**Remote-controlled tracked lawn mower for slopes**

**Who needs it and why**
- Contractors and site operators who mow dams, orchards and solar farms. Banks there are too steep to walk or ride on.
- They run the machines all season and pay for the repairs. Wearing parts must be standard or simple, and change with hand tools.

**What it must do**
- Cut a swath of 1,000 mm.
- Set the cutting height by remote control, at least from 30 to 130 mm.
- Travel at 4.5 km/h or more on the level.
- Climb 35 degrees without a pause. Stay parked, and not tip, on 45 degrees in any direction.
- Obey the radio from 150 m.
- Stop travel and cutting at the stop button and when the radio link is lost.
- Mow for two hours between refuels in ordinary grass.

**Power**
- Petrol-electric: engine at 3,600 rpm; travel on 48 V with 2,400 W rated, to match the chargers and spares that operators hold.

**Limits**
- At most 1,550 mm wide and 1,400 mm long, for small trailers.
- At most 850 mm high, for low branches and solar panels.
- At most 460 kg with fuel.

**Environment**
- Rain, wet grass, dust, hidden stones and humps.
- Machines do roll over. Engine and tank should survive it.

**Volume and cost**
- 300 a year.
- A middle-priced professional machine. Tooling must pay back at this volume.

**Open**
- Layout, materials, processes and suppliers.

# The design

**1. What the slope asks for**

I size for 418 kg with fuel. The specification says 368 kg, but the pieces add up to about 411 kg dry, so I use the heavier figure until a machine is weighed.

- Climbing 35 degrees, with 0.06 rolling resistance and a sprocket radius of 0.1146 m: 418 x 9.81 x (0.574 + 0.049) / 2 x 0.1146 = 146 N m a side.
- Parked on 45 degrees: 418 x 9.81 x 0.707 / 2 x 0.1146 = 166 N m a side.
- Upside down: 4.1 kN on the cage.

**2. Cutter between the tracks**

A cutter ahead of the tracks would trim closer to fences. But two rotors take 709 mm fore and aft and the track loop 1,113 mm, together 1.8 m against the 1.4 m allowed. So the deck hangs between the tracks.

One 1,000 mm rotor would need a metre of deck length. Two of 509 mm, staggered by 200 mm, need 709 mm. Their tip circles pass 20 mm apart and overlap by 19 mm across the swath.

The price: the cage stands 191 mm outside the cut, and on the left the tank's bar of 7 will stand out further, so a strip stays along walls. If the machine crabs by more than about 6 degrees toward one side, the overlap is gone and a thin line of grass remains.

**3. Belts for the blades, electricity for the tracks**

Electric rotors would be easy to place, but about 15 kW at 48 V is over 300 A. Belts carry that power directly. The 19.9 kW engine stands on the deck, so belt centres stay fixed at every cutting height. Pulleys of 125 and 150 mm give 3,000 rpm and 80 m/s at the tips. A sprung idler tightens each rotor belt, and an electromagnetic clutch with brake stops the blades.

Travel needs 2,400 / 0.85 = 2.8 kW, so a 5 kW generator suffices. Four 12 V, 20 Ah batteries buffer it.

**4. Track drive**

| | Needed a side | Available |
|---|---|---|
| 35 degrees, lasting | 146 N m | 7.64 x 30 x 0.72 = 165 N m |
| Short peaks | | 255 N m |
| Parked at 45 degrees | 166 N m | brake, 8 x 30 = 240 N m |

A 30:1 worm reducer turns the motor fore and aft. An in-line motor at the sprocket's height would reach 196 mm up, into the rear box, whose floor is at 170 mm. A 50:1 ratio would ask less of the motor, but 3,600 / 50 = 72 rpm gives only 3.1 km/h. At 30:1 the 12-tooth sprocket reaches 120 rpm, or 5.2 km/h.

The 25 mm C45 shaft sees 16 x 255,000 / (pi x 24.97³) = 83 MPa of shear at peak. A flange bearing outside the sprocket takes most of the track's pull off the reducer.

The rear sprocket also stands on the ground, which stretches the contact to 838 mm against tipping. Three road wheels, a top roller and a raised idler complete each side, all with the same 120 mm wheel. Axles are fixed, without suspension: cheap to repair, but rough at speed. The idler has two tension screws and no recoil spring, so a trapped stone loads track and bearings directly.

**5. Lifting the deck level**

Vertical slides would jam with grass and dirt. Four bell cranks tied in pairs make a parallelogram instead. Their 160 mm arms lift the deck by 130 mm, for a cut of 20 to 150 mm.

The deck with engine weighs about 148 kg. At the top the actuator's lever is only 53 mm: 148 x 9.81 x 146 / 53 / 2 = 2.0 kN each, against 3 kN rated. The travel uses 63 of 64 mm.

- The pull lies 54 mm beside the middle of the front crank's bearing. A bronze bush 30 mm in bore and 28 mm long keeps the edge pressure near 60 MPa on a 2 g bump.
- The deck hangs in spherical bearings, and the push rods slide against springs, so it can ride over a hump.
- Two balance springs take up to 419 N each at the lowest cut. They are shot-peened for fatigue. They are slender and may bow onto their rods at low cuts.

**6. Blades that meet stones**

Each rotor has two swinging blades of 42CrMo4, 4 mm thick and hardened. They are cranked down by 15 mm, so that every bolt head runs at least 2.5 mm above the cut. Skirts and two skids hang 6 mm below the cut and meet a broad hump first, though a single stone can pass between them. Rubber flaps close front, rear and front corners. But the rear flap rises with the deck, to 144 mm off the ground, and stones can fly out behind: a second one must hang from the rear cross tube, and be tested with thrown stones.

**7. Chassis, cage and tank**

Side plates of 5 mm, 40 mm cross tubes and two 30 x 60 mm rails carry the loads. Two arches of 30 x 40 x 2 mm tube rise to 760 mm, which leaves 46 mm above the engine at the highest cut. The air cleaner's knobs come within about 1 mm of the arches' line, and the hand levers stand above it, so a roll may break them. The posts must grow by 40 mm, to 800 mm overall, and the levers move below the arches' line.

The 10-litre tank sits on the left and the exhaust leaves on the right. The fuel cap has a roll-over valve and stays 6 mm inside the cage. That is too little among stones: a bar outside the left posts must shield tank and cap, bolted on, as the tank goes in between the posts.

**8. Electrics, cables and hoses**

- The rear box holds the 48 V batteries, controllers and contactor; the 12 V starter battery stands on the right rail. It is vented by a fan; the control board has its own IP65 case.
- The antenna sits outside the steel box.
- The stop button drops the contactor and enable lines, earths the ignition and lets the brakes close.
- Four leads to the deck leave through one grommet and hang free to a cleat on the engine stand, with slack for the lift. The fuel hose and the two Bowden cables also span to the deck.

**9. Making 300 a year**

- **Chassis, deck, box, guards:** S235, laser-cut and folded, with no press tools. Most are welded and powder-coated; tabs and slots place the deck's ears.
- **Cage:** sawn tube; only the arches are rolled.
- **Wheels:** 3,000 a year pay for a sand-casting pattern. Tread and bearing seats are turned.
- **Shafts, sleeves, bushes, spindle housings:** turned.
- **Cranks:** S355 plate with welded hubs, bored after welding so that the seats line up.
- **Flaps:** cut from rubber with steel-rule dies.
- **Blades:** laser-cut, bent, hardened and ground.
- **Springs:** coiled from spring steel.
- **Control board:** etched to our own layout.
- **Bought:** engine, clutch, generator, motors, reducers, actuators, tracks, belts, bearings, batteries, motor controllers and switches.

**10. Assembly and service**

1. Weld and coat chassis, deck, tank and lid.
2. Fit electrics and lid.
3. Fit wheels, with 1 mm shims to take up welding error, then gear motors, sprockets and shafts.
4. Build the deck with spindles, blades, engine, generator and belts.
5. Hang the chassis on a hoist and bring the deck in from below. Rest the chassis on stands before anyone reaches beneath it. Fit cranks, tie bars, actuators and springs.
6. Fit exhaust, tank and its bar, lamps and flaps.
7. Lay on the tracks with the idlers back, then tension them.

Each blade changes with one M12 bolt. Wheels use 6204 bearings, spindles 6205.

**11. Check against the brief**

| Target | Verdict |
|---|---|
| 1,000 mm swath | Missed by 1 mm: 2 x (245 + 254.4) = 999 mm; blades 3 mm longer give 2 x (245 + 257.4) = 1,005 mm, which leaves 5 mm for the way they swing, to be measured |
| Cut 30 to 130 mm | Met: 20 to 150 mm |
| 4.5 km/h | Met on the level by calculation, 5.2 km/h; the reducer's 3,600 rpm input to be confirmed |
| 35 degrees, lasting | Torque met, 165 against 146 N m, at about 2 km/h; reducer rating, grip of at least 0.7 and engine lubrication to be tested |
| 45 degrees, parked | Brake met, 240 against 166 N m; grip of 1.0 needed, too much for rubber lugs on wet grass: the tracks need steel spikes, at most 5 mm proud of the lugs, as the front frame tube is only 8 mm away with the idler forward; grip to be tested |
| 45 degrees, no tipping | To be tested; estimate 52 degrees at the worst, nose-up |
| Radio from 150 m | To be tested |
| Stop button | Circuit cuts travel, clutch and engine; stopping times to be tested |
| Stop on lost link | To be tested; needs the board's software |
| Two hours a tank | To be tested; allows 5 litres an hour |
| 48 V, 2,400 W, 3,600 rpm | Met |
| 1,550 x 1,400 x 850 mm | Met: 1,380 x 1,248 x 760 mm, over bolt heads and tracks; the changes in 7 make it 800 mm high, and leave 1,550 - 1,380 = 170 mm of width for the tank's bar |
| 460 kg with fuel | Met by estimate, 418 kg; to be weighed |
| Roll-over | To be tested once changed as in 7; levers exposed until then |
| Hand-tool repairs | Met for blades and rotor belts; the generator belt, which sits behind the clutch, and slipping the tracks on by hand to be tested; bearings need a press, so wheels, spindles and cranks must be stocked with bearings fitted, to swap with spanners; tilting a 139 mm spindle out through the 133 mm between deck and engine stand to be tried |
| Middle price | Not costed |

None of these changes is in the model that follows. All but the ready-fitted spares must be drawn in before release.

design.py (build123d, millimetres) builds the pieces and their assembly, and ends with product, the parts list, where each made piece names the folder of its shop programs. Its other words: bodies: what moves as one, the first standing still; joins: how the copies of a body hold; joints: a tree, each at 0 in the pose drawn; loops: pins that close a linkage; couples: gears, screws, belts and cables; rolls: how it runs on the floor; springs: their two ends; cables: drawn only; order: each copy with the way it comes from, and how far; show: about six seconds of the product at work; along: threaded on before the wire is fixed; bends: pressed aside as the other moves; yearly: how many are made in a year; spec: the ratings, loads, sizes and flows of such a product; drives: what moves each axis; tools: tool points with their payload. Part 1 of 5:

FILE: design.py
"""KT10 remote-controlled tracked slope mower: 1,000 mm cut, petrol-electric."""
from math import acos, asin, atan2, cos, degrees, dist, hypot, pi, radians, sin, sqrt, tan

from build123d import *


SIDES = (-1, 1)  # left, right: of two copies the first is the left one

# Roll cage
WIDTH, HEIGHT, FRONT, REAR = 1380, 760, -580, 590
TUBE_W, TUBE_H, TUBE_WALL, TUBE_R = 30, 40, 2, 3
INSIDE = WIDTH / 2 - TUBE_W
CAGE_X, MIDDLE = INSIDE + TUBE_W / 2, (FRONT + REAR) / 2
FRAME_Y = (FRONT + TUBE_H / 2, REAR - TUBE_H / 2)
FRAME_Z, POST_TOP, TOP_TUBE_Z = 252, 555, 440
ARCH_R = ((REAR - MIDDLE) ** 2 + (HEIGHT - POST_TOP) ** 2) / (2 * (HEIGHT - POST_TOP))
ARCH_MID_R = ARCH_R - TUBE_H / 2
ARCH_ANGLE = degrees(asin((REAR - MIDDLE) / ARCH_R))
MITRE = (90 - ARCH_ANGLE) / 2
POST_L = POST_TOP - FRAME_Z - TUBE_H / 2 * tan(radians(MITRE))
BAR_D, BAR_Y = 38, (-437, 364)
VENT_D = 6.6
BAR_Z = [HEIGHT - ARCH_R + sqrt(ARCH_MID_R ** 2 - (y - MIDDLE) ** 2) for y in BAR_Y]

# Hood, centre panel and front flap
SHEET = 2
HOOD = [(-385, 571), (-534, 571), (-622, 501), (-622, 442)]
NOTCH_HALF, NOTCH_Y = 262, -486
FACET = Plane((0, (HOOD[1][0] + HOOD[2][0]) / 2, (HOOD[1][1] + HOOD[2][1]) / 2), (1, 0, 0),
              (0, HOOD[2][1] - HOOD[1][1], HOOD[1][0] - HOOD[2][0]))
LAMP_X, LAMP_FEET, LAMP_L, LAMP_LEAD, LEAD_HOLE = 487, 240, 184, 12, 10
PANEL_HALF, PANEL_Y, PANEL_Z = 458, -623, 204
FLAP_HALF, FLAP_Y, FLAP_TOP, FLAP_H, RUBBER, STRIP_T, STRIP_H = 462, -642, 198, 183, 5, 3, 50
FLAP_BOLT_X, FLAP_BOLT_Z, FLAP_LUG_X = (-437, -300, -150, 0, 150, 300, 437), 174, 455
SIDE_FLAP_Y, SIDE_FLAP_TOP, SIDE_FLAP_BOLTS = (FLAP_Y + 2, -490), 192, (-600, -525)  # close the corners between front flap and deck skirts

# Chassis
PLATE = 5
SIDE_X, SIDE_LOW, SIDE_TOP = 535, 67, 305  # side plates
CROSS, CROSS_Z, CROSS_WALL, HEAVY_R = 40, 220, 3, 4
PAD_X, PAD_L, PAD_T = (518, 492), 95, 12  # front and rear
RAIL_X, RAIL_W, RAIL_H, RAIL_WALL, RAIL_L = 405, 30, 60, 3, REAR - FRONT - 10
RAIL_Z = FRAME_Z + TUBE_W + RAIL_H / 2
RAIL_TOP = RAIL_Z + RAIL_H / 2
EYE_X, EYE_Y, EYE_Z, EYE_T = 540, -530, 311, 8

# Tracks: 41 links of 60; 12 teeth at 120 rpm give 5.2 km/h
TRACK_X, TRACK_W, CARCASS, TREAD, GUIDE, PITCH = 616, 120, 16, 18, 16, 60
TEETH, SPROCKET_T, WORM_RATIO = 12, 15, 30
PITCH_R = TEETH * PITCH / (2 * pi)
SPROCKET = (450, TREAD + CARCASS / 2 + PITCH_R)  # at the end of the loop, with five teeth in mesh
WHEEL_D, WHEEL_W, WHEEL_HUB_W, BEARING_W, WHEEL_Y = 120, 34, 56, 14, (-388, -110, 168)
WHEEL_HUB_D, WHEEL_RIM, WHEEL_WEB, WHEEL_DRAFT, WHEEL_SEAT = 62, 7, 8, 2, 46.98
AXLE_Z = TREAD + CARCASS + WHEEL_D / 2
IDLER, IDLER_TRAVEL = (-428, 234), (-12, 30)  # forward to tension the track, back to take it off
ROLLER = (240, 286)  # carries the top run
AXLES = [IDLER, ROLLER, *[(y, AXLE_Z) for y in WHEEL_Y]]
BEAM_W, BEAM_T, BEAM_TOP, BEAM_Y = 80, 4, AXLE_Z + 45, (-420, 378)
SHIM_T = 1  # none to four shims an axle take up 2 mm each way in the width of beam and cheeks
AXLE_L, IDLER_AXLE_L, CHEEK_X = BEAM_W - 2 * BEAM_T - 2 * SHIM_T, BEAM_W - 2 * SHIM_T, BEAM_W / 2 + PLATE
RIB_Y, REAR_RIB_Y, RIB_T, RIB_TOP = (-130, 115, -250), 312, 8, 275  # ribs from beam to side plate; the first two go on to the rail as gussets
BLOCK_T, BLOCK_HALF, JACK_X, JACK_LUG_Y = 15, 20, 11, 50
SUPPORT_BOLTS, FLANGE_BOLTS = [(y, AXLE_Z + 6) for y in (252, 352)], [(SPROCKET[0] + s * 49.5, SPROCKET[1]) for s in SIDES]
REDUCER_HALF, REDUCER_PCD, WORM_RISE, WORM_FACE, QUILL_HALF = 53, 95, 63, 95, 56  # NMRV063: 106 over its side flanges, hollow shaft 112
REDUCER_X = SIDE_X - PLATE - REDUCER_HALF
MOTOR_FACE, MOTOR_PCD, MOTOR_L = 110, 130, 200
MOTOR_BODY, MOTOR_STACK = 150, (25, 140)  # from the motor's face: where the brake's cap begins, and the ends of the stator
FLANGE_T, FLANGE_H, INSERT = 16, 27, (1.7, 35.8)  # UCFL205: flange, housing, and the ends of its inner ring, from the mounting face
FLANGE_X = TRACK_X + CHEEK_X + 2.5  # on M12 washers, so that the inner ring stands 3 mm off the sprocket's hub

# Keyed shafts: DIN 6885 keys 8 x 7, M12 end bolts
SHAFT_D, SHAFT_PLAY, KEY_W, KEY_H, KEY_L, KEY_SEAT, KEY_TOP = 25, 0.03, 8, 7, 25, 4, 3.3
HUB_L, HUB_STEP, HUB_PILOT, NOSE_D, WASHER_T, END_TAP = 35, 16, 45, 33, 4, 28
HUB_X, HUB_END = REDUCER_X + QUILL_HALF, TRACK_X - SPROCKET_T / 2 + HUB_STEP
COLLAR_D, COLLAR_L, DRIVE_KEY_L, CENTRE_D = 32, 5, 56, 13  # the drive shaft's collar clamps the sprocket to the reducer
DRIVE_X = (REDUCER_X - QUILL_HALF + 1, FLANGE_X - 2)
DRIVE_KEYS = (REDUCER_X + 15, HUB_END - COLLAR_L - DRIVE_KEY_L / 2 - 4)

# Lift: four bell cranks make a parallelogram
CUT, CUT_LOW, CUT_HIGH = 30, 20, 150  # cutting height as drawn, and its range
PIVOT_Y, PIVOT_Z, CRANK_X, CRANK_T = (-282, 138), 320, 362, 10
LIFT_ARM, TIE_ARM, PUSH_ARM, LEAN = 160, 142, 85, 3
DROP = (CUT_LOW + CUT_HIGH) / 2 - CUT
LIFT_PIN = (-sqrt(LIFT_ARM ** 2 - DROP ** 2), -DROP)
TIE_PIN, PUSH_PIN = [(r * sin(radians(LEAN)), r * cos(radians(LEAN))) for r in (TIE_ARM, PUSH_ARM)]
BUSH_D, BUSH_BORE, BUSH_L, BUSH_PRESS, PIN_PLAY, PLAY = 25, 20, 18, 0.06, 0.15, 0.2
BUSH_FLANGE, SLEEVE_L = (BUSH_L - CRANK_T) / 2, BUSH_L + 2 * PLAY  # a bush stands out 4 mm on each side of its crank
INNER, OUTER = CRANK_X - BUSH_FLANGE - PLAY, CRANK_X + CRANK_T + BUSH_FLANGE + PLAY  # the ends of a sleeve in a crank
TRUNNION_BOSS_D, TRUNNION_BOSS_L = 36, 27
JOURNAL_L = SLEEVE_L + TRUNNION_BOSS_L + BUSH_L - CRANK_T
TIE_T, TIE_H, TIE_L, TIE_STAY = 4, 30, PIVOT_Y[1] - PIVOT_Y[0], 100
PIVOT_HUB_D, PIVOT_HUB_L, PIVOT_SEAT, PIVOT_BORE, SLEEVE_HEAD = 45, 10, 35, 30, 4  # a crank turns on a long bush in a welded hub
BOSS_X = OUTER + PIVOT_HUB_L
BOSS_D, BOSS_L, BOSS_THREAD, BOSS_SHOULDER = 30, 36, 30, RAIL_X - RAIL_W / 2 - BOSS_X
# The deck hangs in four GE17 spherical bearings, which slide on their sleeves; with the slots in the ears this takes up 2 mm of welding each way
BALL_BORE, BALL_D, BALL_W, BALL_SEAT, BALL_FLOAT, BALL_CHAMFER = 17, 25, 14, 29.98, 2, 0.5
EAR_X, EAR_T, EAR_TABS, EAR_TAB_W = 349, 8, (-28, 28), 16
EAR_END = CRANK_X + (CRANK_T + BALL_W) / 2 + BALL_FLOAT
ACTUATOR_X, ACTUATOR_Y, ACTUATOR_Z = 426, 165, PIVOT_Z + PUSH_PIN[1]
NOSE_Y, RAM_Y, TRUNNION_Y, TRUNNION_FLAT = -4, -68, PIVOT_Y[0] + PUSH_PIN[0], 13
PUSH_D, PUSH_L = 16, RAM_Y - TRUNNION_Y + TRUNNION_FLAT
CUSHION_D, CUSHION_WIRE, CUSHION_L, CUSHION_FREE = 28, 5, PUSH_L - 2 * TRUNNION_FLAT - 3, 205
SPRING_X, SPRING_Y, SPRING_D, SPRING_WIRE, SPRING_L, SPRING_FREE = 472, -45, 40, 4, 130, 270
SPRING_Z = RAIL_TOP + PLATE
CUSHION_COILS, SPRING_COILS, CAP_H, CAP_PIN, CAP_SKIN = 24, 20, 22, 9, 1.5

# Deck, rotors and belts
DECK_T, DECK_Z, DECK_HALF, DECK_Y, SKIRT_Z = 3, 103, 520, (-520, 345), 24
DECK_SIDE = [(395, DECK_Y[0]), (DECK_HALF, -395), (DECK_HALF, 55), (400, 175), (400, DECK_Y[1])]
SKIDS, SKID_W, SKID_HALF = [(50, -380), (-50, 200)], 40, 130  # in the gaps that the staggered rotors leave
REAR_BOLT_X, REAR_BOLT_Z, REAR_FLAP_HALF = (-360, -180, 0, 180, 360), 79, 410
ROTORS, ROTOR_PHASE = [(-245, -250), (245, -50)], (0, 90)
BLADE_T, BLADE_PIVOT, BLADE_L, BLADE_EDGE, BLADE_BEVEL, BLADE_LAND, BLADE_GAP = 4, 150, 102, (58, -35), 25, 0.4, 3
BLADE_DROP, BLADE_RAMP = 15, (23, 51)  # cranked down, so that every bolt head runs above the cut
CARRIER_T, CARRIER_Z = 8, CUT + BLADE_DROP + BLADE_T + BLADE_GAP
HUB_Z = CARRIER_Z + CARRIER_T - HUB_STEP
HOUSING_Z, HOUSING_TOP, HOUSING_FLANGE, HOUSING_PCD = HUB_Z + HUB_L, 135, 10, 96
PULLEY_D, PULLEY_L, GROOVE_Z, CLUTCH_D, ALTERNATOR_D = 150, 50, 15, 125, 110  # 3,600 rpm give 3,000 at the blades
BELT_Z = (HOUSING_TOP + PULLEY_L - GROOVE_Z, HOUSING_TOP + GROOVE_Z)
SPINDLE_Z = (HUB_Z + 1, HOUSING_Z, HOUSING_TOP, HOUSING_TOP + PULLEY_L - 1)
SPINDLE_KEYS = (HUB_Z + HUB_L / 2, HOUSING_TOP + PULLEY_L / 2)
BELT_W, BELT_OVER, BELT_UNDER, GROOVE_UNDER, GROOVE_ANGLE = 14, 3.5, 7.5, 11, 38  # ISO 4183 section B
# Sprung V-idlers run inside the slack strands; their swing gives 16 mm of belt or more for fitting, and takes up 24
JOCKEYS, JOCKEY_WAYS, JOCKEY_SWINGS, JOCKEY_D, JOCKEY_W = [(-77, -211), (120, 72)], (66, 205), ((-14, 14), (-14, 12)), 125, 22
JOCKEY_ARM, JOCKEY_TAIL, JOCKEY_STEM, JOCKEY_POST_D = 110, 160, 24, 40
JOCKEY_Z = [z - JOCKEY_STEM - CRANK_T for z in BELT_Z]  # the arms' undersides
PULL_D, PULL_WIRE, PULL_COILS, PULL_FREE, PULL_L, TAIL_HALF = 28, 3.2, 36, 160, 250, 16  # 170 N at the tails hold 330 N in the left slack strand, 205 N in the right
HOOK_EYE, HOOK_LUG, ANCHOR_T = 6, (18, 10), 4  # the holes for the springs' hooks, and the width and reach of the lugs round them
STAND_T, STAND_Z, STAND_HALF, STAND_Y, STAND_FOOT = 6, 242, 336, (-340, 215, 350), 42
STAND_BOLTS = [(s * (STAND_HALF + 26), y) for s in SIDES for y in (-300, -125, 150)]
ENGINE, ENGINE_BOLT, CRANK_D, CRANK_BOLT = (0, -40), 90, 25.4, (11.11, 1.27, 38)  # SAE J609: 1 inch shaft, 7/16-20 UNF
CLUTCH_STAY, CLUTCH_PIN, CLUTCH_PLAY = 155, (16, 44), 1.5
GENERATOR, GENERATOR_BOLT, TOP_PULLEY_Z, TOP_PULLEY_L = (0, 240), 74, 210, 26
GENERATOR_TRAVEL = (-25, 20)  # forward to fit its belt, back to tension it
CLUTCH_Z = BELT_Z[1] - 11
COVER_T, COVER_HALF, COVER_TOP, COVER_Y = 1.5, 202, 458, (135, 336)
COVER_SCREWS = [(s * (COVER_HALF + 16), y) for s in SIDES for y in (160, 315)]
STAND_TAIL, GUARD_GAP = COVER_HALF + 32, 1.5
FRONT_GUARD_SCREWS, REAR_GUARD_SCREWS = [(s * 295, STAND_Y[0] + 14) for s in SIDES], [(STAND_Y[1] - 25, z) for z in (140, 205)]
# The exhaust leaves to the right, away from the tank, between rail and hood at every cutting height
PIPE_Y, PIPE_Z, PIPE_X, PIPE_D, PIPE_WALL, PIPE_STAY = -467, 391, (178, 650), 35, 1.5, (300, 355)
CONTROL_ARMS, CONTROL_ARM_L = [(75, 153, 175), (175, 153, 175)], 30  # choke and throttle on the engine
SOLENOID, CLUTCH_LEAD, SMALL_SCREWS = (-285, 20), (-205, 10), 28
CLEAT, CLEAT_H, CLEAT_WAYS = (-276, 190), 24, [(17, 13), (4, 8), (-7, 8), (-18, 7)]  # grips the four leads to the deck: their x and diameters
CLEAT_SCREWS = [(CLEAT[0] + s * 30, CLEAT[1]) for s in SIDES]
STAND_TAPS = COVER_SCREWS + CLEAT_SCREWS + FRONT_GUARD_SCREWS + [(SOLENOID[0], SOLENOID[1] + s * SMALL_SCREWS) for s in SIDES]

# Fuel tank, 10 litres
TANK_X, TANK_Z, TANK_D, TANK_Y, TANK_T = -590, 482, 175, (-258, 182), 1.5
NECK_Y, NECK_D, NECK_L, NECK_TILT, OUTLET_Y = -45, 44, 38, 33, -112  # the cap stays 6 mm inside the cage
FILTER, FILTER_WAY, PUMP_INLET = Vector(-305, -289, 435), Vector(0.6, 0.8, 0), Vector(-203, -190, 250)
NECK_THREAD, OUTLET_D, SEAM_ANGLE, SEAM_GAP = 12, 16.6, -45, 0.5
LEG_Y, LEG_W, LEG_BOLT_Z, SADDLE_HALF, SADDLE_H = (-190, 70), 60, 275, 44, 8

# Rear box
BOX_Y, BOX_Z, BOX_HALF, WALL_HALF, WALL_TOP, SHELF_X = 366, 170, 388, 467, 418, 608
BOX_BACK = [(548, BOX_Z), (548, 294), (582, 328), (582, 469)]
LID_T, LID_HALF = 1.5, 650
LID = [(582, 471), (582, 503), (532, 553), (370, 553), (370, WALL_TOP)]
GRIP_X, GRIP_W, GRIP_L = 555, 90, 16  # two lips turned under the lid's front edge for the fingers
CONSOLE = Plane((0, (LID[1][0] + LID[2][0]) / 2, (LID[1][1] + LID[2][1]) / 2), (-1, 0, 0), (0, 1, 1))
HINGE_X, HINGE_Y, HINGE_Z, HINGE_SCREWS, CLINCH_HOLE = (-420, -140, 140, 420), 586, 470, (20, 16), 6.4
LATCH_X, LATCH_Z, LATCH_SCREW_Z, KEEPER_Z = 445, 385, (372, 398), 458
FAN, FAN_HOLES, STOP_X, KEY_X = (319, 298), 105, 362, 70  # stop button and key switch
BATTERY, BATTERY_X, BATTERY_Y, STARTER = (181, 77, 170), 492, 474, (505, -290)
SHELF_Z, TRAY_T, FLOOR_Z, CLAMP_DROP, CLAMP_EAR, POLES = RAIL_TOP + SHEET, 3, BOX_Z + SHEET, 48, 14, (72, -20)
FOAM, FOAM_GAP = (50, 70, 4), 3  # the pad under a battery clamp, and what it is squeezed to
CLAMP_TUBE, CLAMP_TUBE_L = (10, 1.5), BATTERY[2] + FOAM_GAP - CLAMP_DROP
CLAMP_SPANS = (2 * BATTERY[1] + 2 * CLAMP_EAR, BATTERY[0] + 2 * CLAMP_EAR)
STRAP_ASIDE = 18  # keeps the starter battery's strap 20 mm from its poles
# Units on the floor of the box: their middles, and half the span of their screws
CONTROLLERS, CONTROLLER_SCREWS = [(-310, 462), (310, 472)], (45, 55)
REGULATOR, REGULATOR_SCREWS = (170, 462), 50
CONTACTOR, TERMINALS = (-170, 500), (-170, 415)
CONTROLLER_SIZE, REGULATOR_SIZE, CONTACTOR_SIZE, TERMINALS_SIZE, BREAKER_SIZE = (120, 140, 48), (110, 140, 60), (76, 52, 70), (100, 44, 26), (72, 80, 66)
SHUNT, SHUNT_SIZE, SHUNT_SCREWS, FUSE, FUSE_SIZE = (316, 372), (130, 24, 20), 58, (-150, 380), (80, 32, 24)  # on the inside of the front wall
# The board lies in a sealed case
CASE, CASE_WALL, CASE_LID, CASE_SCREWS, ENTRY_Z = (220, 160, 112), 3, 14, (100, 70), 258
ENTRIES = {"left actuator": (-1, -44, 6), "engine": (-1, -29, 7), "lamps": (-1, -14, 6), "return": (-1, 1, 5), "supply": (-1, 16, 5), "contactor": (-1, 31, 4), "left controller": (-1, 46, 4),
           "right actuator": (1, -44, 6), "fan": (1, -26, 4), "key": (1, -8, 5), "buttons": (1, 10, 5), "receiver": (1, 28, 4), "right controller": (1, 46, 4)}  # side, y and diameter
BOARD, BOARD_SIZE, BOARD_T, STANDOFF = (0, 460), (180, 130), 1.6, 8
BOARD_HOLES, BOARD_Z = [(i * 84, j * 59) for i in (-1, 0, 1) for j in SIDES], FLOOR_Z + CASE_WALL + STANDOFF
SOCKETS = {"supply": (-79, -40), "left actuator": (-52, -54), "right actuator": (-17, -54), "engine": (27, -54), "contactor": (55, -54), "lamps": (72, -54), "key": (78, 8),
           "left controller": (-62, 54), "buttons": (-22, 54), "receiver": (18, 54), "right controller": (40, 54), "fan": (62, 54)}
POWER_WAYS, WAY_PITCH, PEG = {"left actuator": 5, "right actuator": 5, "engine": 4, "contactor": 3, "lamps": 2}, 3.96, (1.5, -3.4, 1.4)  # shrouded JST VH sockets
BREAKER, BREAKER_SCREWS, RECEIVER, ANTENNA = (-343, 323), 30, (60, 400), (160, 400)
TIES, UNDER_RAIL = [(-1, -400), (-1, -190), *[(s, y) for s in SIDES for y in (20, 290)]], RAIL_Z - RAIL_H / 2 - 4.3  # cable ties round the rails
GROMMET_D, FRONT_GROMMET, END_GROMMETS = 32, (-262, 298), [(420, 256), (470, 256)]
LEVER_X, LEVER_ANGLE, WIRE_DROP, WIRE_ANGLE = (322, 494), 35, 15, 32


# Sketch helpers
def section(y=0):
    """The plane across the machine at y: x to the right, z up, facing the front."""
    return Plane.XZ.offset(-y)


def outline(plane, corners):
    """A polygon; a third number rounds that corner."""
    points, edges, ends = [Vector(*c[:2]) for c in corners], [], []
    for k, p in enumerate(points):
        if len(corners[k]) == 2:
            ends.append((p, p))
            continue
        a, b = (points[k - 1] - p).normalized(), (points[(k + 1) % len(points)] - p).normalized()
        half, r = acos(a.dot(b)) / 2, corners[k][2]
        ends.append((p + a * (r / tan(half)), p + b * (r / tan(half))))
        edges.append(Edge.make_three_point_arc(ends[-1][0], p + (a + b).normalized() * (r / sin(half) - r), ends[-1][1]))
    edges += [Edge.make_line(ends[k - 1][1], ends[k][0]) for k in range(len(ends)) if (ends[k - 1][1] - ends[k][0]).length > 1e-6]
    face = Face(Wire(edges))
    return plane * (face if face.normal_at().Z > 0 else -face)


def mirrored(right):
    """A whole outline from its right half."""
    return [*right, *[(-c[0], *c[1:]) for c in reversed(right)]]


def box(plane, x0, x1, y0, y1, r=0):
    return outline(plane, [(x, y, r) if r else (x, y) for x, y in ((x0, y0), (x1, y0), (x1, y1), (x0, y1))])


def folded(plane, line, t, r=None):
    """Section of a folded sheet: one face follows the line, the metal lies to its left; r is the inside radius."""
    r, points = r or t, [Vector(*p) for p in line]
    lefts = [Vector(0, 0, 1).cross(b - a).normalized() for a, b in zip(points, points[1:])]
    near, far = [], []
    for k, p in enumerate(points):
        a, b = lefts[max(k - 1, 0)], lefts[min(k, len(lefts) - 1)]
        q, turn = p + (a + b) * (t / (1 + a.dot(b))), a.cross(b).Z
        radii = [()] * 2 if abs(turn) < 1e-9 else [(r + t,), (r,)] if turn > 0 else [(r,), (r + t,)]
        near.append((p.X, p.Y, *radii[0]))
        far.append((q.X, q.Y, *radii[1]))
    return outline(plane, near + far[::-1])


def discs(plane, d, centres=((0, 0),)):
    with BuildSketch(plane) as sketch:
        with Locations(*centres):
            Circle(d / 2)
    return sketch.sketch


def slots(plane, d, travel, centres, angle=0):
    with BuildSketch(plane) as sketch:
        with Locations(*centres):
            SlotCenterToCenter(travel, d, rotation=angle)
    return sketch.sketch


def hollow(plane, w, h, wall, r):
    """Section of a rectangular tube."""
    with BuildSketch(plane) as sketch:
        RectangleRounded(w, h, r)
        RectangleRounded(w - 2 * wall, h - 2 * wall, r - wall, mode=Mode.SUBTRACT)
    return sketch.sketch


def ring(plane, outer, inner):
    with BuildSketch(plane) as sketch:
        Circle(outer / 2)
        Circle(inner / 2, mode=Mode.SUBTRACT)
    return sketch.sketch


def turned(corners):
    """Half section about z from (diameter, z); a third number chamfers that corner."""
    points, out = [Vector(c[0] / 2, c[1]) for c in corners], []
    for k, p in enumerate(points):
        ways = [(points[j % len(points)] - p).normalized() * corners[k][2] for j in (k - 1, k + 1)] if len(corners[k]) > 2 else [Vector()]
        out += [((p + w).X, (p + w).Y) for w in ways]
    return outline(Plane.XZ, out)


def circle_of(d, count, start=45, centre=(0, 0)):
    return [(centre[0] + d / 2 * cos(a), centre[1] + d / 2 * sin(a)) for a in (radians(start + 360 * k / count) for k in range(count))]


def corners_of(x, y, centre=(0, 0)):
    return [(centre[0] + i * x, centre[1] + j * y) for i in SIDES for j in SIDES]


def keyway(bore, w=KEY_W, top=KEY_TOP, plane=Plane.XY):
    return box(plane, 0, bore / 2 + top, -w / 2, w / 2)


def end_thread(z, way):
    """Half section of the M12 end hole of a shaft, from its mouth to the drill's point."""
    return [(12, z), (12, z + way * END_TAP), (10.2, z + way * END_TAP), (10.2, z + way * (END_TAP + 6)), (0, z + way * (END_TAP + 7.9))]


def band(wheels, out=0):
    """The closed line round (x, y, r) wheels, counter-clockwise."""
    ways = [atan2(b[1] - a[1], b[0] - a[0]) - acos((a[2] - b[2]) / dist(a[:2], b[:2])) for a, b in zip(wheels, wheels[1:] + wheels[:1])]
    on = lambda w, a: (w[0] + (w[2] + out) * cos(a), w[1] + (w[2] + out) * sin(a))
    edges = []
    for k, w in enumerate(wheels):
        wrap = (ways[k] - ways[k - 1]) % (2 * pi)
        edges.append(Edge.make_three_point_arc(on(w, ways[k - 1]), on(w, ways[k - 1] + wrap / 2), on(w, ways[k])))
        edges.append(Edge.make_line(on(w, ways[k]), on(wheels[(k + 1) % len(wheels)], ways[k])))
    return Wire(edges)


def vee(depth):
    """Half the width of a V-groove at this depth under its pitch line."""
    return BELT_W / 2 - depth * tan(radians(GROOVE_ANGLE / 2))


def groove(d, z):
    """Corners of a V-groove of pitch diameter d, rising in z."""
    top, floor = d + 2 * BELT_OVER, d - 2 * GROOVE_UNDER
    return [(top, z - vee(-BELT_OVER)), (floor, z - vee(GROOVE_UNDER)), (floor, z + vee(GROOVE_UNDER)), (top, z + vee(-BELT_OVER))]


CUT_OUT = Mode.SUBTRACT
TRACK_WHEELS = [(*SPROCKET, PITCH_R), *[(y, z, (WHEEL_D + CARCASS) / 2) for y, z in (ROLLER, IDLER, (WHEEL_Y[0], AXLE_Z))]]


# Cage and bodywork
def make_post():
    with BuildPart() as post:
        extrude(hollow(Plane.XY, TUBE_W, TUBE_H, TUBE_WALL, TUBE_R), POST_L + TUBE_H)
        split(bisect_by=Plane((0, 0, POST_L), z_dir=(0, sin(radians(MITRE)), cos(radians(MITRE)))), keep=Keep.BOTTOM)
    return post.part


ARCH_VENTS = [(y - MIDDLE, z - HEIGHT + ARCH_R) for y, z in zip(BAR_Y, BAR_Z)]


def make_arch():
    """Rolled about x; the ends are mitred to the posts."""
    with BuildPart() as arch:
        revolve(hollow(Plane.XY.rotated((90 - ARCH_ANGLE, 0, 0)) * Pos(0, ARCH_MID_R), TUBE_W, TUBE_H, TUBE_WALL, TUBE_R), Axis.X, 2 * ARCH_ANGLE)
        for s in SIDES:
            corner = (0, s * (REAR - MIDDLE), ARCH_R - HEIGHT + POST_TOP)
            split(bisect_by=Plane(corner, z_dir=(0, -s * sin(radians(MITRE)), cos(radians(MITRE)))), keep=Keep.TOP)
        extrude(discs(Plane.YZ, VENT_D, ARCH_VENTS), TUBE_W, both=True, mode=CUT_OUT)  # vents for the cross bars
    return arch.part


def make_frame_tube():
    with BuildPart() as tube:
        extrude(hollow(Plane.YZ, TUBE_H, TUBE_W, TUBE_WALL, TUBE_R), INSIDE, both=True)
    return tube.part


def make_front_bar():
    with BuildPart() as bar:
        extrude(ring(Plane.YZ, BAR_D, BAR_D - 2 * TUBE_WALL), INSIDE, both=True)
    return bar.part


def make_rear_bar():
    with BuildPart() as bar:
        extrude(ring(Plane.YZ, BAR_D, BAR_D - 2 * TUBE_WALL), INSIDE, both=True)
        extrude(discs(Plane.XZ, 6.6, [(x, 0) for x in LEVER_X]), BAR_D, both=True, mode=CUT_OUT)
    return bar.part


def make_hood():
    run = HOOD[0][0] - NOTCH_Y + 10
    with BuildPart() as hood:
        extrude(folded(Plane.YZ, HOOD, SHEET), INSIDE, both=True)
        notch = mirrored([(NOTCH_HALF, NOTCH_Y, 30), (NOTCH_HALF + run, NOTCH_Y + run)])
        extrude(outline(Plane.XY.offset(HOOD[0][1]), notch), -SHEET, mode=CUT_OUT)
        extrude(discs(FACET, 6.6, [(i * LAMP_X + j * LAMP_FEET / 2, 0) for i in SIDES for j in SIDES]), -SHEET, mode=CUT_OUT)
        extrude(discs(FACET, LEAD_HOLE, [(s * LAMP_X, LAMP_LEAD) for s in SIDES]), -SHEET, mode=CUT_OUT)  # lamp leads
        extrude(box(FACET, -9.6, 9.6, -6.5, 6.5), -SHEET, mode=CUT_OUT)  # 19.2 x 13 cut-out of a KCD1 rocker switch
    return hood.part


def make_centre_panel():
    with BuildPart() as panel:
        line = [(FRAME_Y[0], TOP_TUBE_Z), (PANEL_Y, TOP_TUBE_Z), (PANEL_Y, PANEL_Z), (FRONT, PANEL_Z)]
        extrude(folded(Plane.YZ, line, SHEET), PANEL_HALF, both=True)
    return panel.part


def flap_holes(plane):
    return discs(plane, 9, [(x, FLAP_BOLT_Z) for x in FLAP_BOLT_X])


def make_flap_bar():
    with BuildPart() as bar:
        extrude(folded(Plane.YZ, [(FLAP_Y + 16, FLAP_TOP), (FLAP_Y, FLAP_TOP), (FLAP_Y, FLAP_TOP - STRIP_H)], SHEET), FLAP_HALF, both=True)
        extrude(flap_holes(section(FLAP_Y)), -SHEET, mode=CUT_OUT)
    return bar.part


def side_flap_holes():
    return discs(Plane.YZ, 9, [(y, FLAP_BOLT_Z) for y in SIDE_FLAP_BOLTS])


def make_flap_lug():
    """Carries the flap bar and a side flap."""
    y, rear, top = FLAP_Y + SHEET, SIDE_FLAP_Y[1] - 15, CROSS_Z - CROSS / 2
    with BuildPart() as lug:
        shape = [(y, top - 45), (rear, top - 45, 8), (rear, top, 8), (FRONT - 10, top), (FRONT - 20, top - 10), (y, top - 10)]
        extrude(outline(Plane.YZ, shape), PLATE / 2, both=True)
        extrude(side_flap_holes(), PLATE, both=True, mode=CUT_OUT)
    return lug.part


def make_side_flap():
    with BuildPart() as flap:
        extrude(box(Plane.YZ, *SIDE_FLAP_Y, FLAP_TOP - FLAP_H, SIDE_FLAP_TOP, 4), RUBBER / 2, both=True)
        extrude(side_flap_holes(), RUBBER, both=True, mode=CUT_OUT)
    return flap.part


def make_side_strip():
    with BuildPart() as strip:
        extrude(box(Plane.YZ, SIDE_FLAP_Y[0] + 2, SIDE_FLAP_Y[1] - 5, SIDE_FLAP_TOP - 40, SIDE_FLAP_TOP, 3), STRIP_T / 2, both=True)
        extrude(side_flap_holes(), STRIP_T, both=True, mode=CUT_OUT)
    return strip.part


def make_front_flap():
    with BuildPart() as flap:
        extrude(outline(Plane.XZ, mirrored([(FLAP_HALF - 2, FLAP_TOP - FLAP_H, 12), (FLAP_HALF - 2, FLAP_TOP, 6)])), RUBBER)
        extrude(flap_holes(Plane.XZ), RUBBER, mode=CUT_OUT)
    return flap.part


def make_front_strip():
    with BuildPart() as strip:
        extrude(box(Plane.XZ, -FLAP_HALF, FLAP_HALF, FLAP_TOP - STRIP_H, FLAP_TOP, 3), STRIP_T)
        extrude(discs(Plane.XZ, 9, [(x, FLAP_BOLT_Z) for x in FLAP_BOLT_X[1:-1]]), STRIP_T, mode=CUT_OUT)
        extrude(slots(Plane.XZ, 9, 12, [(s * (FLAP_BOLT_X[-1] + 4), FLAP_BOLT_Z) for s in SIDES]), STRIP_T, mode=CUT_OUT)
    return strip.part


# Chassis
def make_cross_tube():
    with BuildPart() as tube:
        extrude(hollow(Plane.YZ, CROSS, CROSS, CROSS_WALL, HEAVY_R), SIDE_X, both=True)
    return tube.part


def make_cage_pad():
    with BuildPart() as pad:
        extrude(box(Plane.XY, -PAD_L / 2, PAD_L / 2, -CROSS / 2, CROSS / 2, 3), PAD_T)
    return pad.part


def make_rail():
    with BuildPart() as rail:
        extrude(hollow(Plane.XZ, RAIL_W, RAIL_H, RAIL_WALL, HEAVY_R), RAIL_L / 2, both=True)
        extrude(discs(Plane.YZ, BOSS_D, [(y - MIDDLE, PIVOT_Z - RAIL_Z) for y in PIVOT_Y]), RAIL_W, both=True, mode=CUT_OUT)
    return rail.part


def make_pivot_boss():
    """Its shoulder lies on the rail's inner face."""
    d, z = BOSS_D - 0.2, BOSS_SHOULDER
    with BuildPart() as boss:
        revolve(turned([(16, 0), (36, 0, 0.5), (36, z, 0.5), (d, z), (d, BOSS_L, 0.5), (14, BOSS_L), (14, BOSS_THREAD), (16, BOSS_THREAD)]), Axis.Z)  # M16
    return boss.part


def idler_slot(width):
    forward, back = IDLER_TRAVEL
    return slots(Plane.YZ, width, back - forward, [(IDLER[0] + (forward + back) / 2, IDLER[1])])


def make_side_plate():
    low, top, y = CROSS_Z - CROSS / 2, CROSS_Z + CROSS / 2, ROLLER[0]
    shape = [(FRONT, top), (FRONT, low), (-460, SIDE_LOW, 30), (520, SIDE_LOW, 30), (REAR, low), (REAR, top), (y + 160, top, 15), (y + 150, 295, 25),
             (y + 75, 348, 30), (y - 40, 348, 25), (y - 85, SIDE_TOP, 15), (-420, SIDE_TOP, 15), (-480, top, 15)]
    with BuildPart() as plate:
        extrude(outline(Plane.YZ, shape), PLATE / 2, both=True)
        for holes in (reducer_holes(SPROCKET), discs(Plane.YZ, 32, AXLES[1:]), idler_slot(32),  # for the spanner
                      discs(Plane.YZ, 9, [(w + s * LEG_W / 4, LEG_BOLT_Z) for w in LEG_Y for s in SIDES]),
                      slots(Plane.YZ, 60, 30, [(IDLER[0] + 115, IDLER[1] - 5)]), slots(Plane.YZ, 80, 110, [(-5, 185)])):
            extrude(holes, PLATE, both=True, mode=CUT_OUT)
    return plate.part


def reducer_holes(centre):
    return discs(Plane.YZ, 80.4, [centre]) + discs(Plane.YZ, 8.5, circle_of(REDUCER_PCD, 4, 45, centre))


def make_reducer_pad():
    """Stands the reducer off the side plate, which the motor's flange then clears by 3 mm."""
    with BuildPart() as pad:
        extrude(discs(Plane.YZ, 120), PLATE / 2, both=True)
        extrude(reducer_holes((0, 0)), PLATE, both=True, mode=CUT_OUT)
    return pad.part


def make_gusset():
    """Carries a beam rib on from the side plate to the rail."""
    x, low = RAIL_X + RAIL_W / 2, DECK_Z + CUT_HIGH - CUT + 13
    with BuildPart() as gusset:
        extrude(outline(Plane.XZ, [(x, RAIL_TOP - RAIL_H + HEAVY_R), (SIDE_X - 35, low, 20), (SIDE_X, low), (SIDE_X, SIDE_TOP - 2), (x, RAIL_TOP - HEAVY_R)]), PLATE / 2, both=True)
    return gusset.part


def make_outrigger():
    """Ties rail and side plate together, and seats the counterbalance spring."""
    x = SIDE_X + 2 * PLATE - SPRING_X
    with BuildPart() as bracket:
        extrude(folded(Plane.XZ, [(x, SIDE_TOP - 35 - SPRING_Z), (x, 0), (RAIL_X - 8 - SPRING_X, 0)], PLATE), 35, both=True)
        extrude(slots(Plane.XY, 24, 14, [(0, 0)], 90), -PLATE, mode=CUT_OUT)  # room for the rod when the deck swings or tilts
    return bracket.part


def make_tie_down():
    with BuildPart() as lug:
        root = RAIL_X + RAIL_W / 2 - EYE_X
        extrude(outline(Plane.XZ, [(root, -12), (-60, -12), (-50, -20), (22, -20, 14), (22, 20, 14), (root, RAIL_TOP - HEAVY_R - EYE_Z)]), EYE_T / 2, both=True)
        extrude(discs(Plane.XZ, 13), EYE_T, both=True, mode=CUT_OUT)
    return lug.part


def make_tie_down_gusset():
    """Takes a strap's pull along the machine to the rail."""
    root = RAIL_X + RAIL_W / 2 - EYE_X
    with BuildPart() as gusset:
        extrude(outline(Plane.XY, [(root, 0), (-24, 0), (-24, 8), (root + 8, 65), (root, 65)]), PLATE / 2, both=True)
    return gusset.part


def make_actuator_lug():
    with BuildPart() as lug:
        foot = RAIL_TOP - ACTUATOR_Z
        extrude(outline(Plane.YZ, [(-17, foot), (55, foot), (17, 20, 16), (-17, 20, 16)]), EAR_T / 2, both=True)
        extrude(discs(Plane.YZ, 12.5), EAR_T, both=True, mode=CUT_OUT)
    return lug.part


def make_starter_tray():
    """Lies on the rail and hangs over the side plate."""
    x = SIDE_X + PLATE + TRAY_T - STARTER[0]
    with BuildPart() as tray:
        extrude(folded(Plane.XZ, [(x, SIDE_TOP - 25 - RAIL_TOP), (x, TRAY_T), (RAIL_X - 5 - STARTER[0], TRAY_T)], TRAY_T), CLAMP_SPANS[1] / 2 + 12, both=True)
        extrude(discs(Plane.XY, 6.6, [(STRAP_ASIDE, s * CLAMP_SPANS[1] / 2) for s in SIDES]), TRAY_T, mode=CUT_OUT)
    return tray.part


# Running gear
def make_track_beam():
    half, (y0, y1), window = BEAM_W / 2, BEAM_Y, WHEEL_W / 2 + 3
    with BuildPart() as beam:
        extrude(folded(section(y1), [(half, SIDE_LOW), (half, BEAM_TOP), (-half, BEAM_TOP), (-half, SIDE_LOW)], BEAM_T), y1 - y0)
        top = Plane.XY.offset(BEAM_TOP)
        for a, b in (*[(y - 54, y + 54) for y in WHEEL_Y], (REAR_RIB_Y + RIB_T, y1 + 20)):
            extrude(box(top, -window, window, a, b, 8), -BEAM_T, mode=CUT_OUT)
        for holes in (discs(Plane.YZ, 13, AXLES[2:]), discs(Plane.YZ, 13, SUPPORT_BOLTS)):
            extrude(holes, BEAM_W, both=True, mode=CUT_OUT)
    return beam.part

def make_idler_cheek():
    """Lapped on the beam; the idler's axle slides in the slot. It ends at the tension lug, so that the lock nut stands free for a spanner."""
    (y, z), low, rear = IDLER, SIDE_LOW + 4, WHEEL_Y[0] + 95
    lug = y + JACK_LUG_Y + BLOCK_T
    with BuildPart() as cheek:
        shape = [(rear, low, 6), (rear, BEAM_TOP - 10, 6), (lug, z - 50, 20), (lug, z + 26, 4), (y - 38, z + 26, 12), (y - 38, z - 26, 12), (BEAM_Y[0] + 4, low, 10)]
        extrude(outline(Plane.YZ, shape), PLATE / 2, both=True)
        for holes in (idler_slot(13), discs(Plane.YZ, 30, [AXLES[2]])):
            extrude(holes, PLATE, both=True, mode=CUT_OUT)
    return cheek.part


def make_roller_cheek():
    """Lapped on the beam, which it doubles under the sprocket support."""
    (y, z), low, high = ROLLER, SIDE_LOW + 4, BEAM_TOP - 2 * BEAM_T
    with BuildPart() as cheek:
        shape = [(y - 40, low, 6), (BEAM_Y[1] - 4, low, 6), (BEAM_Y[1] - 4, high, 6), (y + 45, high, 12), (y + 22, z + 22, 20), (y - 22, z + 22, 20)]
        extrude(outline(Plane.YZ, shape), PLATE / 2, both=True)
        extrude(discs(Plane.YZ, 13, [ROLLER, *SUPPORT_BOLTS]), PLATE, both=True, mode=CUT_OUT)
    return cheek.part


def make_beam_rib():
    inner, outer, low = SIDE_X + PLATE, TRACK_X - BEAM_W / 2, SIDE_LOW + 4
    with BuildPart() as rib:
        extrude(outline(Plane.XZ, [(inner, low), (outer, low), (outer, 215, 20), (inner + 8, RIB_TOP, 4), (inner, RIB_TOP)]), RIB_T / 2, both=True)
    return rib.part


def make_rear_rib():
    """Reaches over the beam, and holds its outer leg up under the sprocket's load."""
    inner, cheek, outer, low = SIDE_X + PLATE, TRACK_X - CHEEK_X, TRACK_X + BEAM_W / 2 - BEAM_T, SIDE_LOW + 4
    shape = [(inner, low), (cheek, low), (cheek, BEAM_TOP), (outer, BEAM_TOP), (outer, BEAM_TOP + 15, 4), (cheek, 210, 30), (inner + 8, RIB_TOP, 4), (inner, RIB_TOP)]
    with BuildPart() as rib:
        extrude(outline(Plane.XZ, shape), RIB_T / 2, both=True)
    return rib.part


def make_tension_lug():
    with BuildPart() as lug:
        extrude(outline(Plane.XY, [(-JACK_X, -18), (JACK_X, -18, 6), (JACK_X, 18, 6), (-JACK_X, 18)]), BLOCK_T)
        extrude(discs(Plane.XY, 10), BLOCK_T, mode=CUT_OUT)  # M10
    return lug.part


def make_tension_block():
    with BuildPart() as block:
        extrude(box(Plane.XY, -BLOCK_HALF, BLOCK_HALF, -BLOCK_HALF, BLOCK_HALF, 4), BLOCK_T)
        extrude(discs(Plane.XY, 13), BLOCK_T, mode=CUT_OUT)
    return block.part


def wheel_section(stock=0):
    """Rim, web and hub of the cast wheel as (diameter, z), from the edge of the rim to the end of the hub, with so much stock for turning."""
    hub, rim, web, lean = WHEEL_HUB_W / 2 + stock, WHEEL_W / 2, WHEEL_WEB / 2, 2 * tan(radians(WHEEL_DRAFT))
    inside = WHEEL_D - 2 * WHEEL_RIM
    return [(inside, rim, 1.5), (inside - lean * (rim - web), web, 3), (WHEEL_HUB_D + lean * (WHEEL_HUB_W / 2 - web), web, 3), (WHEEL_HUB_D - lean * stock, hub)]


def make_wheel():
    """Cast in iron. Runs between the track's guide lugs, shut in between two 6204 bearings, with 0.2 mm of end float."""
    hub, seat = WHEEL_HUB_W / 2, WHEEL_HUB_W / 2 - BEARING_W
    half = [(WHEEL_D, WHEEL_W / 2 - 1.5), (WHEEL_D - 3, WHEEL_W / 2), *wheel_section(), (WHEEL_SEAT + 1.6, hub), (WHEEL_SEAT, hub - 0.8)]
    corners = [*half, (WHEEL_SEAT, seat), (41, seat), (41, 0.2 - seat), (WHEEL_SEAT, 0.2 - seat), *[(c[0], -c[1], *c[2:]) for c in reversed(half)]]
    with BuildPart() as wheel:
        revolve(outline(Plane.XZ, [(c[0] / 2, *c[1:]) for c in corners]), Axis.Z)
    return wheel.part


def make_wheel_axle(length=AXLE_L):
    end, seat = length / 2, WHEEL_HUB_W / 2 - BEARING_W
    half = [(10.2, end - END_TAP), (12, end - END_TAP), (12, end), (20.01, end, 0.8), (20.01, seat), (25, seat, 0.3)]
    with BuildPart() as axle:
        revolve(turned(half + [(c[0], -c[1], *c[2:]) for c in reversed(half)]), Axis.Z)
    return axle.part


def make_idler_axle():
    return make_wheel_axle(IDLER_AXLE_L)


def spacer(outer, bore, length):
    with BuildPart() as tube:
        revolve(turned([(bore, 0, 0.5), (outer, 0, 0.5), (outer, length, 0.5), (bore, length, 0.5)]), Axis.Z)
    return tube.part


def make_wheel_spacer():
    return spacer(27, 20.2, (AXLE_L - WHEEL_HUB_W) / 2)


def make_idler_spacer():
    return spacer(27, 20.2, (IDLER_AXLE_L - WHEEL_HUB_W) / 2)


def make_axle_shim():
    """Open at one end, so that it can be pushed in or drawn out with the bolt slack."""
    with BuildPart() as shim:
        extrude(box(Plane.XY, -24, 14, -14, 14, 3), SHIM_T)
        extrude(slots(Plane.XY, 13, 20, [(10, 0)]), SHIM_T, mode=CUT_OUT)
    return shim.part


def make_sprocket():
    root, tip, rim = PITCH_R - CARCASS / 2, PITCH_R + 7, []
    for k in range(TEETH):
        a = 2 * pi * k / TEETH
        rim += [(r * cos(a) - w * sin(a), r * sin(a) + w * cos(a), 4) for r, w in ((root - 8, -14), (tip, -7), (tip, 7), (root - 8, 14))]
    with BuildPart() as sprocket:
        extrude(outline(Plane.XY, rim), SPROCKET_T / 2, both=True)
        extrude(discs(Plane.XY, root * 2), SPROCKET_T / 2, both=True)
        extrude(discs(Plane.XY, HUB_PILOT + 0.3), SPROCKET_T, both=True, mode=CUT_OUT)
        extrude(discs(Plane.XY, 44, circle_of(128, 6, 0)), SPROCKET_T, both=True, mode=CUT_OUT)
    return sprocket.part


SPROCKET_HUB_L, SPROCKET_BORE_L = HUB_END - HUB_X, COLLAR_L + DRIVE_KEY_L + 6


def make_sprocket_hub():
    """Welded into the sprocket; its nose bears on the reducer's hollow shaft."""
    end = SPROCKET_HUB_L
    with BuildPart() as hub:
        revolve(turned([(NOSE_D, 0, 0.6), (HUB_PILOT, 0, 0.5), (HUB_PILOT, end - HUB_L), (55, end - HUB_L, 1), (55, end - HUB_STEP, 0.5), (HUB_PILOT, end - HUB_STEP),
                        (HUB_PILOT, end, 0.5), (COLLAR_D + 1, end, 0.5), (COLLAR_D + 1, end - COLLAR_L), (SHAFT_D, end - COLLAR_L, 0.6), (SHAFT_D, end - SPROCKET_BORE_L, 1),
                        (NOSE_D, end - SPROCKET_BORE_L)]), Axis.Z)
        extrude(keyway(SHAFT_D), end, mode=CUT_OUT)
    return hub.part


def make_blade_hub():
    """Welded into the blade carrier; its nose bears on the bearing's inner ring."""
    with BuildPart() as hub:
        revolve(turned([(SHAFT_D, 0, 0.6), (NOSE_D, 0), (NOSE_D, 2), (55, 2, 1), (55, HUB_L - HUB_STEP, 0.5), (HUB_PILOT, HUB_L - HUB_STEP),
                        (HUB_PILOT, HUB_L, 0.5), (SHAFT_D, HUB_L, 0.6)]), Axis.Z)
        extrude(keyway(SHAFT_D), HUB_L, mode=CUT_OUT)
    return hub.part


def keyed_shaft(steps, keys, length=KEY_L):
    """A shaft about z, with key seats toward +x."""
    with BuildPart() as shaft:
        revolve(turned(steps), Axis.Z)
        extrude(slots(Plane.YZ.offset(SHAFT_D / 2 - KEY_SEAT), KEY_W, length - KEY_W, [(0, z) for z in keys], 90), KEY_H, mode=CUT_OUT)
    return shaft.part


def make_drive_shaft():
    """Its outer end slides in the flange bearing, whose set screws are tightened last."""
    d, collar, end = SHAFT_D - SHAFT_PLAY, HUB_END - DRIVE_X[0], DRIVE_X[1] - DRIVE_X[0]
    mouth = [(12, (CENTRE_D - 12) / 2 / tan(radians(30))), (CENTRE_D, 0)]  # a 60 degree centre for the tailstock
    steps = [(d, 0, 0.8), (d, collar - COLLAR_L), (COLLAR_D, collar - COLLAR_L, 0.3), (COLLAR_D, collar, 0.3), (d, collar), (d, end, 0.8), (0, end)]
    return keyed_shaft(end_thread(0, 1)[:0:-1] + mouth + steps, [x - DRIVE_X[0] for x in DRIVE_KEYS], DRIVE_KEY_L)


def make_end_washer():
    with BuildPart() as washer:
        extrude(ring(Plane.XY, 36, 12.5), WASHER_T)
    return washer.part


def make_sprocket_support():
    (y, z), front, low = SPROCKET, SUPPORT_BOLTS[0][0] - 22, SIDE_LOW + 6
    with BuildPart() as support:
        shape = [(front, low, 10), (y + 10, low, 40), (y + 72, z - 25, 20), (y + 72, z + 44, 35), (y - 72, z + 44, 60), (front, BEAM_TOP - 12, 10)]
        extrude(outline(Plane.YZ, shape), PLATE / 2, both=True)
        for holes in (discs(Plane.YZ, 40, [SPROCKET]), discs(Plane.YZ, 13, FLANGE_BOLTS + SUPPORT_BOLTS)):
            extrude(holes, PLATE, both=True, mode=CUT_OUT)
    return support.part


# Lift
def make_bell_crank(staked=True):
    """Once the ear's bearing is pressed in, a ring punch stakes the rim of its seat over both its chamfers."""
    (ly, lz), (ty, tz) = LIFT_PIN, TIE_PIN
    shape = [(ty + 22, tz + 22, 21), (ty - 22, tz + 22, 21), (-26, 30, 20), (-95, 12, 80), (ly - 31, lz + 4, 21), (ly - 4, lz - 31, 21), (-85, -26, 50), (28, -28, 27)]
    with BuildPart() as crank:
        extrude(outline(Plane.YZ, shape), CRANK_T / 2, both=True)
        extrude(discs(Plane.YZ, PIVOT_SEAT), CRANK_T, both=True, mode=CUT_OUT)
        extrude(discs(Plane.YZ, BUSH_D, [TIE_PIN, PUSH_PIN]), CRANK_T, both=True, mode=CUT_OUT)
        extrude(discs(Plane.YZ, BALL_SEAT, [LIFT_PIN]), CRANK_T, both=True, mode=CUT_OUT)
        if staked:
            c, groove = BALL_CHAMFER, BALL_SEAT + 2
            for s in SIDES:
                face, axis = at(s * CRANK_T / 2, ly, lz, X * -s), Axis((0, ly, lz), X)
                revolve(face * turned([(BALL_SEAT - 2 * c, 0), (BALL_SEAT, 0), (BALL_SEAT, c)]), axis)
                revolve(face * turned([(groove - c, 0), (groove + c, 0), (groove, c)]), axis, mode=CUT_OUT)
    return crank.part


def make_pivot_hub(bore=PIVOT_SEAT):
    """Welded to a crank's outer face and bored in line with it."""
    d, length, lead_in = PIVOT_HUB_D, PIVOT_HUB_L, (PIVOT_SEAT + 1 - bore) / 2
    with BuildPart() as hub:
        revolve(turned([(bore, 0, lead_in), (d, 0, 0.5), (d, length, 0.5), (bore, length, lead_in)]), Axis.Z)
    return hub.part


def flanged_bush(bore, seat, length):
    d, flange, z = seat + BUSH_PRESS, seat + 5, length - BUSH_FLANGE
    with BuildPart() as bush:
        revolve(turned([(bore, 0, 0.4), (d, 0, 0.5), (d, z), (flange, z, 0.3), (flange, length, 0.5), (bore, length, 0.4)]), Axis.Z)
    return bush.part


def make_hub_bush():
    return flanged_bush(PIVOT_BORE, PIVOT_SEAT, BUSH_L + PIVOT_HUB_L)


def make_hub_sleeve():
    """The pivot bolt clamps it to its boss; its head keeps the crank on."""
    d, head, end = PIVOT_BORE - PIN_PLAY, PIVOT_SEAT + 3, BOSS_X - INNER
    with BuildPart() as sleeve:
        revolve(turned([(16.5, -SLEEVE_HEAD, 0.5), (head, -SLEEVE_HEAD, 0.5), (head, 0, 0.5), (d, 0), (d, end, 0.5), (16.5, end, 0.5)]), Axis.Z)
    return sleeve.part


def make_pivot_bush():
    return flanged_bush(BUSH_BORE, BUSH_D, BUSH_L)


def make_pivot_sleeve():
    return spacer(BUSH_BORE - PIN_PLAY, 12.2, SLEEVE_L)


def make_ear_sleeve():
    """Its collar stands the deck's ear clear of the tie bars."""
    d, end = BALL_BORE - 0.04, EAR_END - EAR_X
    collar = end - BALL_W - 2 * BALL_FLOAT
    with BuildPart() as sleeve:
        revolve(turned([(12.2, 0, 0.5), (22, 0, 0.5), (22, collar, 0.5), (d, collar), (d, end, 0.5), (12.2, end, 0.5)]), Axis.Z)
    return sleeve.part


def make_tie_bar():
    with BuildPart() as bar:
        extrude(slots(Plane.YZ, TIE_H, TIE_L + 4, [(TIE_L / 2, 0)]), TIE_T / 2, both=True)
        extrude(discs(Plane.YZ, 12.3, [(0, 0), (TIE_STAY, 0), (TIE_L, 0)]), TIE_T, both=True, mode=CUT_OUT)
    return bar.part


def make_trunnion_boss(bore=BUSH_D):
    """Welded to a front crank and reamed in line with it, so that the trunnion runs in two bushes."""
    d, length, lead_in = TRUNNION_BOSS_D, TRUNNION_BOSS_L, (BUSH_D + 1 - bore) / 2
    with BuildPart() as boss:
        revolve(turned([(bore, 0, lead_in), (d, 0, 0.5), (d, length, 0.5), (bore, length, lead_in)]), Axis.Z)
    return boss.part


TRUNNION_EYE = ACTUATOR_X - INNER


def make_trunnion():
    """The push rod slides through it, between its nut and the cushion spring."""
    d, eye, end = BUSH_BORE - PIN_PLAY, TRUNNION_EYE, 2 * TRUNNION_EYE - JOURNAL_L
    with BuildPart() as trunnion:
        revolve(turned(end_thread(0, 1)[::-1] + [(d, 0, 0.5), (d, JOURNAL_L), (38, JOURNAL_L, 0.5), (38, end, 0.5), (0, end)]), Axis.Z)
        for s in SIDES:
            extrude(box(Plane.XY.offset(JOURNAL_L), -20, 20, s * TRUNNION_FLAT, s * 20), end - JOURNAL_L, mode=CUT_OUT)
        extrude(discs(Plane.XZ, PUSH_D + 0.5, [(0, eye)]), 20, both=True, mode=CUT_OUT)
    return trunnion.part


PUSH_THREAD = 22


def make_push_rod():
    """Screwed into the ram with thread lock. Its nut pulls the deck up; the spring lets the deck ride over a hump."""
    a, b = -PUSH_THREAD, PUSH_L + PUSH_THREAD
    with BuildPart() as rod:
        revolve(turned([(0, a), (12, a, 1.2), (12, -3), (9.5, -3), (9.5, 0), (PUSH_D, 0), (PUSH_D, PUSH_L), (9.5, PUSH_L), (9.5, PUSH_L + 3),
                        (12, PUSH_L + 3), (12, b, 1.2), (0, b)]), Axis.Z)
    return rod.part


def coil(d, wire, length):
    with BuildPart() as spring:
        extrude(ring(Plane.XY, d, d - 2 * wire), length)
    return spring.part


def make_cushion_spring():
    return coil(CUSHION_D, CUSHION_WIRE, CUSHION_L)


def make_balance_spring():
    return coil(SPRING_D, SPRING_WIRE, SPRING_L)


ROD_Z, ROD_THREAD = DECK_Z - 22, 40
ROD_PIN = SPRING_Z + SPRING_L + CAP_PIN - ROD_Z
ROD_L = ROD_PIN + 9


def make_spring_rod():
    with BuildPart() as rod:
        revolve(turned([(0, 0), (12, 0, 1), (12, ROD_L, 1), (0, ROD_L)]), Axis.Z)
        extrude(discs(Plane.YZ, 6.2, [(0, ROD_PIN)]), 12, both=True, mode=CUT_OUT)
    return rod.part


def make_spring_cap():
    pilot = SPRING_D - 2 * SPRING_WIRE - 1
    with BuildPart() as cap:
        revolve(turned([(12.5, -8), (pilot, -8, 1), (pilot, 0), (SPRING_D, 0, 0.5), (SPRING_D, CAP_H, 1.5), (0, CAP_H), (0, CAP_H - CAP_SKIN), (12.5, CAP_H - CAP_SKIN - 2.3)]), Axis.Z)
        extrude(discs(Plane.YZ, 6.2, [(0, CAP_PIN)]), SPRING_D, both=True, mode=CUT_OUT)
    return cap.part


# Deck
EARS = [(s * (EAR_X - EAR_T / 2), y + LIFT_PIN[0]) for s in SIDES for y in PIVOT_Y]
JOCKEY_PIVOTS = [(x - JOCKEY_ARM * cos(radians(a)), y - JOCKEY_ARM * sin(radians(a))) for (x, y), a in zip(JOCKEYS, JOCKEY_WAYS)]
